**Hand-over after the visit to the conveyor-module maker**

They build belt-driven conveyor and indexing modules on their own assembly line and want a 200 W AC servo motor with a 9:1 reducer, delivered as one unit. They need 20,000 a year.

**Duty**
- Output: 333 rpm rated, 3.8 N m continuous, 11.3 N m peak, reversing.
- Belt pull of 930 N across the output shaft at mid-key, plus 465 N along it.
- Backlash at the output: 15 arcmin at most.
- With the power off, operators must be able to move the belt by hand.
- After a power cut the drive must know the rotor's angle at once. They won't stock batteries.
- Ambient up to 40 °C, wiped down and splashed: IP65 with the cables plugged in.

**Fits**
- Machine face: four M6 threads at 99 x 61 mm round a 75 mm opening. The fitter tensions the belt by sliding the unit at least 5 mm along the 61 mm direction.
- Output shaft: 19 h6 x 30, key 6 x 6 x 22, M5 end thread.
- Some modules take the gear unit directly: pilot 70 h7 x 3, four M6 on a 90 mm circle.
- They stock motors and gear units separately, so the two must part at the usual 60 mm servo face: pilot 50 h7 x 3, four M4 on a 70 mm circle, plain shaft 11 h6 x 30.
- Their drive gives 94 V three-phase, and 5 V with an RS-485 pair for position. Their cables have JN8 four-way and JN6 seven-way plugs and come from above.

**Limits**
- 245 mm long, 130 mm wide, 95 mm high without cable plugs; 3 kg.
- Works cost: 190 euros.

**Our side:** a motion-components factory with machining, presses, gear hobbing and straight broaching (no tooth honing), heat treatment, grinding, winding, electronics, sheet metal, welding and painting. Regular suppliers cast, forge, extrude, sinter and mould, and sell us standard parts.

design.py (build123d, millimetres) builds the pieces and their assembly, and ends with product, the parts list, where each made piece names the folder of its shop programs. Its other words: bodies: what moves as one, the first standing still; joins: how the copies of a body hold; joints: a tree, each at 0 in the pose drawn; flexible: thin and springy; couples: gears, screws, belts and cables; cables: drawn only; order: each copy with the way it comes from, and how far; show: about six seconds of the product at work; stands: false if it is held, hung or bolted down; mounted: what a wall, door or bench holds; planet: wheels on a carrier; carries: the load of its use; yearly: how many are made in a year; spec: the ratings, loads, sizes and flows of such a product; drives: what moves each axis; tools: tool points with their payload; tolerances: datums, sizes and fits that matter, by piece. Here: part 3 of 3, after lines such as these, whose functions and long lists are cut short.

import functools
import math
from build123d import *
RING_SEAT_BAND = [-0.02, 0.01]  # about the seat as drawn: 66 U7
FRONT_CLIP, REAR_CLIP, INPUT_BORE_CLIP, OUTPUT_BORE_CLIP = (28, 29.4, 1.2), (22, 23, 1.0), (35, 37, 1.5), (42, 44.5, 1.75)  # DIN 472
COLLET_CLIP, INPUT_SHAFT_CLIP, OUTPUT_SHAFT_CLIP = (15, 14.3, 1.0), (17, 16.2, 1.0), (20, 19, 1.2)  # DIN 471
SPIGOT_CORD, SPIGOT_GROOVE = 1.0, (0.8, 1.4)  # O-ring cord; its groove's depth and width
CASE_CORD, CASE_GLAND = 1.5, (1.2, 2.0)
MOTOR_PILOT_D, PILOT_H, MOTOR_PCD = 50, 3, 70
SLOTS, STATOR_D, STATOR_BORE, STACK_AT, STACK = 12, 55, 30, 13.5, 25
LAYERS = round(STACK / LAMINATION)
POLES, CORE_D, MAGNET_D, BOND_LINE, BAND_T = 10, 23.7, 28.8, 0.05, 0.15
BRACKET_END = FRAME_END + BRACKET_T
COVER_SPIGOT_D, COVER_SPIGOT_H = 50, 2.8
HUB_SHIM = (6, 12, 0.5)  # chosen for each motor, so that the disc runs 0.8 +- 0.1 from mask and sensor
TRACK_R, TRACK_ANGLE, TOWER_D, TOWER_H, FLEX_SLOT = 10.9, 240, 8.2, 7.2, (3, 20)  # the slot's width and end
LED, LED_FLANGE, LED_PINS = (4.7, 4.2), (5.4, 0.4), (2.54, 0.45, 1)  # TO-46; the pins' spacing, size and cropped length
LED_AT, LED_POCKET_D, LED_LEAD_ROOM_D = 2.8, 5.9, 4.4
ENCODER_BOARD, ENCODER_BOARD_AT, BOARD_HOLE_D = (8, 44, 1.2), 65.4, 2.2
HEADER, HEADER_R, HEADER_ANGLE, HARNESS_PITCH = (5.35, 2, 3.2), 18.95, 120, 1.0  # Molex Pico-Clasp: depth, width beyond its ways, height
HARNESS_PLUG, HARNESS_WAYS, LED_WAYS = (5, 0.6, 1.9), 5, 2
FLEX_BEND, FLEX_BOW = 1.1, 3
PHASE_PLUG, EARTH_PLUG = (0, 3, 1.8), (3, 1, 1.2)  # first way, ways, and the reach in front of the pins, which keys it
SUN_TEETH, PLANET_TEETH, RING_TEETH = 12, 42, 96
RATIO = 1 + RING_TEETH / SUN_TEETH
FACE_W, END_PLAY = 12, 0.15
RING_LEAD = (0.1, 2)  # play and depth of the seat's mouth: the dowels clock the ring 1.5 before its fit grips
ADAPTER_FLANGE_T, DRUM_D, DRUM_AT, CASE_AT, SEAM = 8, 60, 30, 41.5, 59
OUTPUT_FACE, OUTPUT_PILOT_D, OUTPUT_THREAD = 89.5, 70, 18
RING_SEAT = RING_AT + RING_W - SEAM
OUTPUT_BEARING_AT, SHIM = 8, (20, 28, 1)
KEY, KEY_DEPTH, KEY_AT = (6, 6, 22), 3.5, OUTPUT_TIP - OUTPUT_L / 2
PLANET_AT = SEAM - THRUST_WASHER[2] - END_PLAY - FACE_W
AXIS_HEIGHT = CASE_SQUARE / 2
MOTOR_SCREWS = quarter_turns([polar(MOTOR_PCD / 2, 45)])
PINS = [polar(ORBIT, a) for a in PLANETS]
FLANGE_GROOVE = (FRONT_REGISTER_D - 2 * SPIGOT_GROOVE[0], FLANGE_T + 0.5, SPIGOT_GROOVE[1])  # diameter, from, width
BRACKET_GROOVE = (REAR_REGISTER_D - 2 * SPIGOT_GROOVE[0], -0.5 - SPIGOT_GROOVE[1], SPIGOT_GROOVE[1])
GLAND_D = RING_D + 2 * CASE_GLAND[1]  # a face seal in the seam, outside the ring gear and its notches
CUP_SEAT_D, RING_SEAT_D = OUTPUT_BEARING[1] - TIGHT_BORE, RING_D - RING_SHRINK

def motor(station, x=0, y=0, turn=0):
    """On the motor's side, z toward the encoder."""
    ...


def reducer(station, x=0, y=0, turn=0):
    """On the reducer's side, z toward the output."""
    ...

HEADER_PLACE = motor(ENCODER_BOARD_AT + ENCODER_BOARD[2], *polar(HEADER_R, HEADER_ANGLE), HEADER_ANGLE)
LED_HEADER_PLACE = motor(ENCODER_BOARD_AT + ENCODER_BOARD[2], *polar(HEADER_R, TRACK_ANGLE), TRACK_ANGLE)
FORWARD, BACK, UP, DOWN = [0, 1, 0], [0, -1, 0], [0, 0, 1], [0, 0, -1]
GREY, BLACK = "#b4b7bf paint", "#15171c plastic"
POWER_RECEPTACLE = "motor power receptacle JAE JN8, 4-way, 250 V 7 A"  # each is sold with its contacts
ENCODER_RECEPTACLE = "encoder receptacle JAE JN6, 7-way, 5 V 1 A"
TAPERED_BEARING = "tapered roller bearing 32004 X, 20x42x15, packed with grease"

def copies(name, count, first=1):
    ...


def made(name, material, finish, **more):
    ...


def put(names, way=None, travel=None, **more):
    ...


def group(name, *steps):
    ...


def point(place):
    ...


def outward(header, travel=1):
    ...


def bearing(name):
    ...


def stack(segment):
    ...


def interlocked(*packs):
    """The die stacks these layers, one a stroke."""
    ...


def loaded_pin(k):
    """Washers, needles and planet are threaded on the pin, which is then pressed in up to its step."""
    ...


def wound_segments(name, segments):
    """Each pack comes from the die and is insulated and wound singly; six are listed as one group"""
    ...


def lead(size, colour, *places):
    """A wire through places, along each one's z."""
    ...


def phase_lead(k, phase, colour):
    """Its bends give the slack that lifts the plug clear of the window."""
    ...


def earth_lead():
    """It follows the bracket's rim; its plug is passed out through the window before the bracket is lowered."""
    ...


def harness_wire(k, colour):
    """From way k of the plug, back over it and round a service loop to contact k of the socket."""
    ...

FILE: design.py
def led_wire(side):
    """From a pin of the LED through the carrier's slot, and in a slack bow round the board's edge to its plug."""
    def place(radius, across, station, tilt):
        return motor(station, turn=TRACK_ANGLE) * Location((radius, across, 0), (0, tilt, 0))

    pin, way = side * LED_PINS[0] / 2, side * HARNESS_PITCH / 2
    low, high = BRACKET_END + LED_AT - LED_PINS[2], ENCODER_BOARD_AT + ENCODER_BOARD[2] + HEADER[2] / 2
    rise, plug = FLEX_SLOT[1] - FLEX_BEND / 2, HEADER_R + HARNESS_PLUG[0] - 1
    return lead(0.3, "orange", place(TRACK_R, pin, low, 180), place(TRACK_R + FLEX_BEND, pin, low - FLEX_BEND, 90),
                place(rise - FLEX_BEND, way, low - FLEX_BEND, 90), place(rise, way, low, 0),
                place(ENCODER_BOARD[1] / 2, way + FLEX_BOW, (low + high) / 2, 30), place(plug + FLEX_BEND, way, high - FLEX_BEND, 0),
                place(plug, way, high, -90))


# Supply, from the external drive, which has the fuse and the overload trip; its safe-torque-off inputs and contactor stop the motor:
#   U, V, W: 94 V, 1.6 A rated, about 3.2 A at the torque limit of 1.26 N m, 6.5 A peak for the motor without its reducer;
#       power contacts 1 to 3, phase plug, leads of 0.5 mm2, connection board, 12 coils in star;
#       these leads and the earth lead are insulated in FEP, to suit the class F winding
#   PE: power contact 4, earth plug, lead of 0.5 mm2, earth lug on the rear bracket; bare faces and bolts bond frame, flange and
#       reducer to it, the earth screw the end cap
#   5 V and 0 V, 0.15 A: signal contacts 1 and 2, harness plug, encoder board, whose regulator gives 3.3 V; the LED takes 16 mA
#       through its own plug
#   Position, absolute within a turn from power-up: RS-485 pair on signal contacts 3 and 4, shield on 5
cables = [
    *[phase_lead(k, *wire) for k, wire in enumerate((("U", "red"), ("V", "white"), ("W", "black")))],
    earth_lead(),
    *[harness_wire(*wire) for wire in enumerate(("red", "black", "blue", "violet", "yellow"))],
    *[led_wire(side) for side in (-1, 1)],
]

ROTOR_CORE, CUPS, CONES = copies("Rotor lamination", LAYERS), copies("Output bearing cup", 2), copies("Output bearing cone", 2)
ON_AXIS = [0, 0, AXIS_HEIGHT]
SHAFT_MIDDLE = [0, SEAM + KEY_AT, AXIS_HEIGHT]

product = {
    "name": "AC servo motor 200 W with 9:1 planetary reducer",
    "yearly": 20000,
    "pieces": {
        **made("Adapter", "aluminium A380", GREY),
        **made("Output housing", "aluminium A380", GREY),
        **made("Mounting plate", "aluminium 6061-T6", "aluminium"),
        **made("Access plug", "rubber NBR", "black rubber"),
        **made("Nameplate", "PET", "#c9d0e2 plastic"),
        **made("Ring gear", "alloy steel 42CrMo4", "steel"),
        **made("Carrier shaft", "alloy steel 42CrMo4", "steel"),
        **made("Planet gear", "case-hardening steel 16MnCr5", "steel"),
        **made("Planet pin", "case-hardening steel 16MnCr5", "steel"),
        **made("Thrust washer", "spring steel", "steel"),
        **made("Input shaft", "alloy steel 42CrMo4", "steel"),
        **made("Sun pinion", "case-hardening steel 16MnCr5", "steel"),
        **made("Clamp collar", "alloy steel 42CrMo4", "blackened steel"),
        **made("Front flange", "aluminium A380", "aluminium"),
        **made("Motor frame", "aluminium 6063-T6", "aluminium"),
        **made("Rear bracket", "aluminium A380", "aluminium"),
        **made("Stator lamination", "electrical steel M400-50A", "steel"),
        **made("Tooth insulator", "PET-GF30 V0", "#e8e2cf plastic"),  # a class F grade
        **made("Connection board", "FR4 class F", "green plastic"),
        **made("Rotor shaft", "steel C45", "steel"),
        **made("Rotor lamination", "electrical steel M400-50A", "steel"),
        **made("Socket gasket", "rubber NBR", "black rubber"),
        **made("Optics carrier", "zinc", "zinc"),
        **made("Slit mask", "stainless steel 304", "stainless steel"),
        **made("Disc hub", "aluminium 6061-T6", "aluminium"),
        **made("Encoder board", "FR4", "green plastic"),
        **made("Encoder cover", "PBT-GF30 V0", BLACK),
        **made("Cap gasket", "foam", "black rubber"),  # closed-cell EPDM sponge
        **made("End cap", "steel DC01", "#15171c paint"),
        **made("Warning label", "PET", "white plastic"),
        # machine screws without a lock washer get medium thread locker
        "Plate screw": {"bought": "ISO4762 M6x20", "finish": "zinc steel"},
        "Case screw": {"bought": "ISO4762 M5x30", "finish": "zinc steel"},
        "Motor screw": {"bought": "ISO4762 M4x14", "finish": "zinc steel"},
        "Clamp bolt": {"bought": "ISO4762 M4x12", "finish": "blackened steel"},
        "Hub screw": {"bought": "ISO4762 M3x8", "finish": "zinc steel"},
        "Tie bolt": {"bought": "ISO4762 M2.5x50", "finish": "blackened steel"},
        "Earth screw": {"bought": "ISO7045 M3x30", "finish": "blackened steel"},
        "Foot screw": {"bought": "ISO7045 M3x12", "finish": "blackened steel"},
        "Lug screw": {"bought": "ISO7045 M3x5", "finish": "zinc steel"},
        "Socket screw": {"bought": "ISO7045 M2x8", "finish": "zinc steel"},
        "Optics screw": {"bought": "ISO7045 M2x5", "finish": "zinc steel"},
        "Board screw": {"bought": "ISO7045 M2x5", "finish": "zinc steel"},
        "Cap screw": {"bought": "TAPPING 2.6x10", "finish": "blackened steel"},
        "Brass insert": {"bought": "INSERT M2x4", "finish": "brass"},
        "Ring dowel": {"bought": "ISO2338 3x12"},
        "Board dowel": {"bought": "ISO2338 2x6"},
        "Motor washer": {"bought": "ISO7089 M4", "finish": "zinc steel"},
        "Case washer": {"bought": "lock washer DIN 127 5", "material": "spring steel", "finish": "zinc steel"},
        "Foot washer": {"bought": "washer ISO 7092 3", "material": "steel", "finish": "blackened steel"},
        **{name: {"bought": "serrated earthing washer DIN 6798 3.2", "material": "spring steel", "finish": "zinc steel"}
           for name in ("Earth washer", "Lug washer")},
        "Sealing washer": {"bought": "sealing washer 2x5x0.6, steel with bonded NBR", "material": "steel", "finish": "zinc steel"},
        **{name: {"bought": "shim ring DIN 988 {}x{}x{}".format(*size), "material": "steel", "finish": "steel"}
           for name, size in (("Output shim", SHIM), ("Hub shim", HUB_SHIM))},
        "Output key": {"bought": "parallel key DIN 6885 A 6x6x22", "material": "steel C45", "finish": "steel"},
        # greased for life, with two seals and C3 clearance; only their inner rings are tight
        **{f"{name} bearing {ring}": {"bought": f"BEARING {number}"}
           for name, number in (("Front", 6001), ("Rear", 608), ("Input", 6003)) for ring in ("inner", "outer")},
        **{f"Output bearing {ring}": {"bought": TAPERED_BEARING, "material": "bearing steel 100Cr6", "finish": "steel", "grams": grams}
           for ring, grams in (("cone", 64), ("cup", 34))},
        "Needle cage": {"bought": "needle roller bearing K 8x11x10", "material": "bearing steel 100Cr6", "finish": "steel", "grams": 2},

        **{name: {"bought": f"circlip DIN {standard} {size[0]}x{size[2]}", "material": "spring steel", "finish": "blackened steel",
                  "flexible": True}
           for name, standard, size in (("Front circlip", 472, FRONT_CLIP), ("Rear circlip", 472, REAR_CLIP),
                                        ("Input bore circlip", 472, INPUT_BORE_CLIP), ("Output bore circlip", 472, OUTPUT_BORE_CLIP),
                                        ("Collet circlip", 471, COLLET_CLIP), ("Input shaft circlip", 471, INPUT_SHAFT_CLIP),
                                        ("Output shaft circlip", 471, OUTPUT_SHAFT_CLIP))},
        "Wave washer": {"bought": "wave spring washer 17.5x21.5x0.25, 1.7 high, for bearing 608", "material": "spring steel",
                        "finish": "blackened steel", "flexible": True},
        "Input seal": {"bought": "radial shaft seal DIN 3760 A 17x30x7 NBR", "material": "rubber NBR", "finish": "black rubber",
                       "grams": 6},
        "Output seal": {"bought": "radial shaft seal DIN 3760 A 20x47x7 NBR", "material": "rubber NBR", "finish": "black rubber",
                        "grams": 16},
        "Case O-ring": {"bought": f"ORING {GLAND_D - 2 * CASE_CORD:g}x{CASE_CORD}"},
        "Motor O-ring": {"bought": f"ORING {MOTOR_PILOT_D}x{SPIGOT_CORD:g}"},
        "Cover O-ring": {"bought": f"ORING {COVER_SPIGOT_D}x{CASE_CORD}"},
        "Flange O-ring": {"bought": f"ORING {FLANGE_GROOVE[0]:g}x{SPIGOT_CORD:g}"},
        "Bracket O-ring": {"bought": f"ORING {BRACKET_GROOVE[0]:g}x{SPIGOT_CORD:g}"},
        # coils and band are wound and the resin is cast in the shop; what is bought is wire, tape and compound
        "Stator resin": {"bought": "filled epoxy potting resin, class F, UL 94 V-0, 20 kV/mm", "material": "epoxy", "finish": BLACK,
                         "grams": 12},
        "Slot liner": {"bought": "slot insulation, creased strip of polyester fleece and film 0.25, class F, cut to length",
                       "material": "PET",
                       "finish": "white plastic", "grams": 0.12},
        "Coil": {"bought": "stator winding of enamelled copper wire 0.425 mm class F, 76 turns, 1.6 A", "material": "copper",
                 "finish": "copper", "grams": 6.7},
        "Ring magnet": {"bought": f"rotor magnet NdFeB N42SH, radially oriented ring, {POLES} poles, 28.8 x 23.8 x 25",
                        "material": "neodymium", "finish": "nickel", "grams": 39},
        "Magnet band": {"bought": "glass-fibre banding tape 0.15 x 25", "material": "glass fibre", "finish": "#d8c98f plastic",
                        "grams": 0.6},
        "Code disc": {"bought": "chrome-on-glass encoder disc 26 x 8 x 1, nonius tracks of 1024, 1023 and 992 lines", "material": "glass",
                      "finish": "chrome", "grams": 1.2},
        "Encoder LED": {"bought": "collimated infrared LED 850 nm, 1.5 V 50 mA, TO-46, isolated case", "material": "glass",
                        "finish": "brass", "grams": 0.3},
        **{f"{name} header": {"bought": f"Molex Pico-Clasp header, {ways}-way, side entry, 1 A, to 105 C", "material": "PA6",
                              "finish": "#e8e2cf plastic", "grams": 0.2} for name, ways in (("Harness", HARNESS_WAYS), ("LED", LED_WAYS))},
        **{f"{name} plug": {"bought": f"Molex Pico-Clasp keyed plug, {ways}-way, 1 A, to 105 C", "material": "PA6",
                            "finish": "white plastic", "grams": 0.1}
           for name, ways in (("Harness", HARNESS_WAYS), ("LED", LED_WAYS))},
        **{f"{name} plug": {"bought": f"keyed crimp plug, {ways}-way, 3 mm pitch, 250 V 7 A", "material": "PA6", "finish": "white plastic",
                            "grams": 0.15 * ways} for name, (_, ways, _) in (("Phase", PHASE_PLUG), ("Earth", EARTH_PLUG))},
        "Power socket": {"bought": POWER_RECEPTACLE, "material": "PBT-GF30 V0", "finish": BLACK, "grams": 3},
        "Power contact": {"bought": POWER_RECEPTACLE, "material": "brass", "finish": "gold", "grams": 0.1},
        "Encoder socket": {"bought": ENCODER_RECEPTACLE, "material": "PBT-GF30 V0", "finish": BLACK, "grams": 0.8},
        "Signal contact": {"bought": ENCODER_RECEPTACLE, "material": "brass", "finish": "gold", "grams": 0.03},
        "Earth lug": {"bought": "ring terminal M3 for 0.5 mm2", "material": "copper", "finish": "tin", "grams": 0.3},
    },
    "bodies": {  # needle cages and thrust washers run at speeds of their own; each is listed with a neighbour
        "frame": ["Adapter-1"],
        "rotor": ["Rotor shaft-1", *ROTOR_CORE, "Ring magnet-1", "Magnet band-1", "Front bearing inner-1", "Rear bearing inner-1",
                  "Hub shim-1", "Disc hub-1", "Code disc-1", "Hub screw-1", "Input shaft-1", "Sun pinion-1", "Clamp collar-1",
                  "Clamp bolt-1", "Collet circlip-1", "Input bearing inner-1", "Input shaft circlip-1"],
        "carrier": ["Carrier shaft-1", "Output key-1", *copies("Planet pin", 3), *copies("Thrust washer", 6), *CONES, "Output shim-1",
                    "Output shaft circlip-1"],
        **{f"planet {k}": [f"Planet gear-{k}", f"Needle cage-{k}"] for k in (1, 2, 3)},
    },
    "joins": [
        # a peg spreads in the pit that it is pressed into; both are drawn at one size
        *[[a, b, "press"] for pack in (*map(stack, range(SLOTS)), ROTOR_CORE) for a, b in zip(pack, pack[1:])],
        *[[stack(k)[LAYERS // 2], "Motor frame-1", "glue"] for k in range(SLOTS)],
        *[[name, "Connection board-1", "solder"] for name in copies("Coil", SLOTS)],
        *[["Stator resin-1", name, "glue"] for name in (*copies("Coil", SLOTS), "Connection board-1")],
        *[[f"Coil-{k // 2 + 1}", f"{name}-{k + 1}", "tie"] for name in ("Tooth insulator", "Slot liner") for k in range(2 * SLOTS)],
        *[[name, "Rotor shaft-1", "press"] for name in ROTOR_CORE],
        # an elastic adhesive, cured at 130 C: the ring hardly grows with heat, and the warm core must not stretch it
        *[["Ring magnet-1", name, "glue"] for name in (*ROTOR_CORE, "Magnet band-1")],
        ["Front bearing inner-1", "Rotor shaft-1", "press"], ["Rear bearing inner-1", "Rotor shaft-1", "press"],
        ["Code disc-1", "Disc hub-1", "glue"], ["Encoder LED-1", "Optics carrier-1", "glue"], ["Slit mask-1", "Optics carrier-1", "glue"],
        *[[f"{name} header-1", "Encoder board-1", "solder"] for name in ("Harness", "LED")],
        # friction locks that fingers undo
        *[[f"{name} plug-1", f"{name} header-1", "press"] for name in ("Harness", "LED")],
        *[[plug, contact, "press"] for plug, contact in zip(["Phase plug-1"] * 3 + ["Earth plug-1"], copies("Power contact", 4))],
        *[[name, "Encoder cover-1", "press"] for name in copies("Brass insert", 4)],  # knurled and melted in
        ["Encoder socket-1", "Encoder cover-1", "glue"],
        ["Warning label-1", "End cap-1", "glue"], ["Nameplate-1", "Output housing-1", "glue"],
        ["Clamp collar-1", "Input shaft-1", "clamp"], ["Input shaft-1", "Rotor shaft-1", "clamp"],
        ["Sun pinion-1", "Input shaft-1", "press"],
        ["Input bearing inner-1", "Input shaft-1", "press"], ["Access plug-1", "Adapter-1", "press"],
        ["Ring gear-1", "Output housing-1", "press"], ["Output key-1", "Carrier shaft-1", "press"],
        # seals and dowels are sold with their oversize and drawn at their nominal size
        ["Input seal-1", "Adapter-1", "press"], ["Output seal-1", "Output housing-1", "press"],
        *[[name, "Output housing-1", "press"] for name in (*copies("Ring dowel", 2), *CUPS)],
        *[[name, "Optics carrier-1", "press"] for name in copies("Board dowel", 2)],
        *[[name, "Carrier shaft-1", "press"] for name in (*copies("Planet pin", 3), *CONES)],
    ],
    "joints": [
        {"name": "output", "type": "hinge", "on": "frame", "moves": "carrier", "at": [0, OUTPUT_FACE, AXIS_HEIGHT], "axis": FORWARD},
        {"name": "motor", "type": "hinge", "on": "frame", "moves": "rotor", "at": ON_AXIS, "axis": FORWARD},
        *[{"name": f"planet {k}", "type": "hinge", "on": "carrier", "moves": f"planet {k}",
           "at": point(reducer(PLANET_AT + FACE_W / 2, *p)), "axis": FORWARD} for k, p in enumerate(PINS, 1)],
    ],
    "couples": [  # the rotor drives and the output follows; the ratios are counted from the output
        {"follows": "motor", "drive": "output", "ratio": RATIO, "between": ["Sun pinion-1", "Planet gear-1"], "planet": True},
        *[{"follows": f"planet {k}", "drive": "output", "ratio": -RING_TEETH / PLANET_TEETH, "between": [f"Planet gear-{k}", "Ring gear-1"],
           "planet": True} for k in (1, 2, 3)],
    ],
    "drives": [{"joint": "output", "by": ["Coil-1", "Ring magnet-1"], "rated": 3.8, "peak": 11.3, "speed": 3000 * 6 / RATIO,
                "brake": False}],
    "tools": [{"on": "Carrier shaft-1", "at": SHAFT_MIDDLE, "payload_kg": 95}],
    "tolerances": {"Output housing": {"features": [{"at": [0, RING_SEAT_D / 2, RING_SEAT - RING_LEAD[1]], "size": RING_SEAT_BAND}]}},
    "cables": cables,
    "order": [
        group("gear case",
              put("Output housing-1"),  # at 130 C while the cups and the ring gear go in
              put("Output bore circlip-1", BACK, 30), put(CUPS[0], BACK, 30), put(CUPS[1], FORWARD, 30),
              put(copies("Ring dowel", 2), BACK, 20), put("Ring gear-1", BACK, 20),
              # both cones are packed with grease before they go on, and the room behind the seal before that goes in
              group("carrier", put("Carrier shaft-1"), put(CONES[0], FORWARD, 80), *[step for k in (1, 2, 3) for step in loaded_pin(k)]),
              put("@carrier", BACK, 100), put(CONES[1], FORWARD, 60),
              put("Output shim-1", FORWARD, 50), put("Output shaft circlip-1", FORWARD, 50), put("Output seal-1", FORWARD, 50),
              put("Case O-ring-1", BACK, 25)),
        put("@gear case"),
        group("adapter",
              put("Adapter-1"),
              group("input", put("Input shaft-1"), put("Sun pinion-1", FORWARD, 20), put(bearing("Input"), FORWARD, 45),
                    put("Input shaft circlip-1", FORWARD, 35)),
              put("@input", BACK, 70), put("Input bore circlip-1", BACK, 35), put("Input seal-1", FORWARD, 35),
              # the bolt goes in slack here, and is tightened through the access hole once the motor is on
              group("clamp", put("Clamp collar-1"), put("Clamp bolt-1", UP, 25)),
              put("@clamp", BACK, 25), put("Collet circlip-1", BACK, 15)),
        put("@adapter", BACK, 30),  # over gears packed with grease, which is not drawn
        put(copies("Case washer", 4), BACK, 50), put(copies("Case screw", 4), BACK, 80),
        group("motor",
              group("rotor",
                    put("Rotor shaft-1"), group("core", *interlocked(ROTOR_CORE)), put("@core", BACK, 55), put("Ring magnet-1", BACK, 55),
                    put("Magnet band-1", in_place="wound"), put(bearing("Rear"), BACK, 25)),
              put("@rotor"),
              group("flange", put("Front flange-1"), put(bearing("Front"), FORWARD, 15), put("Front circlip-1", FORWARD, 10),
                    put("Flange O-ring-1", BACK, 10)),
              put("@flange", FORWARD, 45),  # a sleeve presses on the bearing's inner ring
              group("frame",
                    put("Motor frame-1"),
                    group("stator",
                          wound_segments("odd segments", range(0, SLOTS, 2)), put("@odd segments"),
                          wound_segments("even segments", range(1, SLOTS, 2)), put("@even segments", BACK, 40),
                          put("Connection board-1", BACK, 10), put("Stator resin-1", in_place="poured")),
                    put("@stator", BACK, 50)),
              put("@frame", BACK, 65),  # on the slide of a jig, which holds the rotor between centres against the magnet's pull
              group("bracket", put("Rear bracket-1"), put("Bracket O-ring-1", FORWARD, 15), put("Earth lug-1", FORWARD, 10),
                    put("Lug washer-1", FORWARD, 10), put("Lug screw-1", FORWARD, 15)),
              put("@bracket", BACK, 25), put(copies("Tie bolt", 4), BACK, 65),
              put("Wave washer-1", BACK, 15), put("Rear circlip-1", BACK, 15),
              put("Socket gasket-1", UP, 10),
              group("socket", put(["Power socket-1", *copies("Power contact", 4)]),
                    put("Phase plug-1", DOWN, 5), put("Earth plug-1", DOWN, 5)),
              put("@socket", UP, 5), put(copies("Sealing washer", 2), UP, 10), put(copies("Socket screw", 2), UP, 15),
              group("optics", put("Optics carrier-1"), put(copies("Board dowel", 2), BACK, 10), put("Encoder LED-1", BACK, 15),
                    put("Slit mask-1", BACK, 10)),
              put("@optics", BACK, 15), put(copies("Optics screw", 3), BACK, 20),
              put("Hub shim-1", BACK, 20), put("Disc hub-1", BACK, 20), put("Hub screw-1", BACK, 15),
              put("Code disc-1", BACK, 10),  # its tracks are centred to 0.003 on the turning shaft before the glue is cured
              group("board", put("Encoder board-1"), put(["Harness header-1", "LED header-1"], BACK, 10)),
              put("@board", BACK, 10), put(copies("Board screw", 3), BACK, 15), put("LED plug-1", outward(LED_HEADER_PLACE), 5),
              put("Cover O-ring-1", BACK, 20),
              group("cover",
                    put("Encoder cover-1"), put(copies("Brass insert", 4), UP, 10),
                    put(["Encoder socket-1", *copies("Signal contact", 7)], UP, 15)),
              put("@cover", BACK, 25), put(copies("Foot washer", 3), BACK, 25), put(copies("Foot screw", 3), BACK, 35),
              # once it is plugged in, direct current pulls the rotor to a pole, and the angle read there is stored as the encoder's zero
              put("Harness plug-1", path=[outward(HEADER_PLACE, 4), [0, -15, 0]]),
              put("Cap gasket-1", BACK, 10), put("End cap-1", BACK, 10), put("Earth washer-1", BACK, 10), put("Earth screw-1", BACK, 40),
              put(copies("Cap screw", 4), BACK, 20),
              put("Warning label-1", BACK, 10)),
        put("Motor O-ring-1", BACK, 10), put("@motor", BACK, 40),
        *[put(f"Motor {part}-{k}", path=[[0, -20, 0], [x, 0, z]])
          for part in ("washer", "screw") for k, (x, z) in enumerate(MOTOR_SCREWS, 1)],
        put("Access plug-1", UP, 15),
        put("Mounting plate-1", FORWARD, 60), put(copies("Plate screw", 4), FORWARD, 35), put("Output key-1", UP, 15),
        put("Nameplate-1", UP, 10),
    ],
    "show": [
        {"move": {"output": 90}, "seconds": 1}, {"move": {"output": 180}, "seconds": 1},
        {"move": {"output": 540}, "seconds": 2, "steady": True}, {"move": {"output": 0}, "seconds": 2},
    ],
    "carries": [{"on": ["Carrier shaft-1"], "newtons": 930}],
    "stands": False,
    "mounted": ["Mounting plate-1"],
    "spec": {
        "size": [219, 115, None],
        "grams": 2670,
        # these two standard faces are taken by plate and adapter; the machine meets the plate's slots and the shaft
        "mates": [["Output housing-1", "PCD 90"], ["Front flange-1", "PCD 70"]],
        "volts": 94, "watts": 200, "ip": 65,
        "loads": [{"on": "Carrier shaft-1", "newtons": 930, "way": [0, 0, -1], "at": SHAFT_MIDDLE},
                  {"on": "Carrier shaft-1", "newtons": 465, "way": BACK, "at": SHAFT_MIDDLE},
                  {"joint": "output", "newton_metres": 11.3}],
    },
}
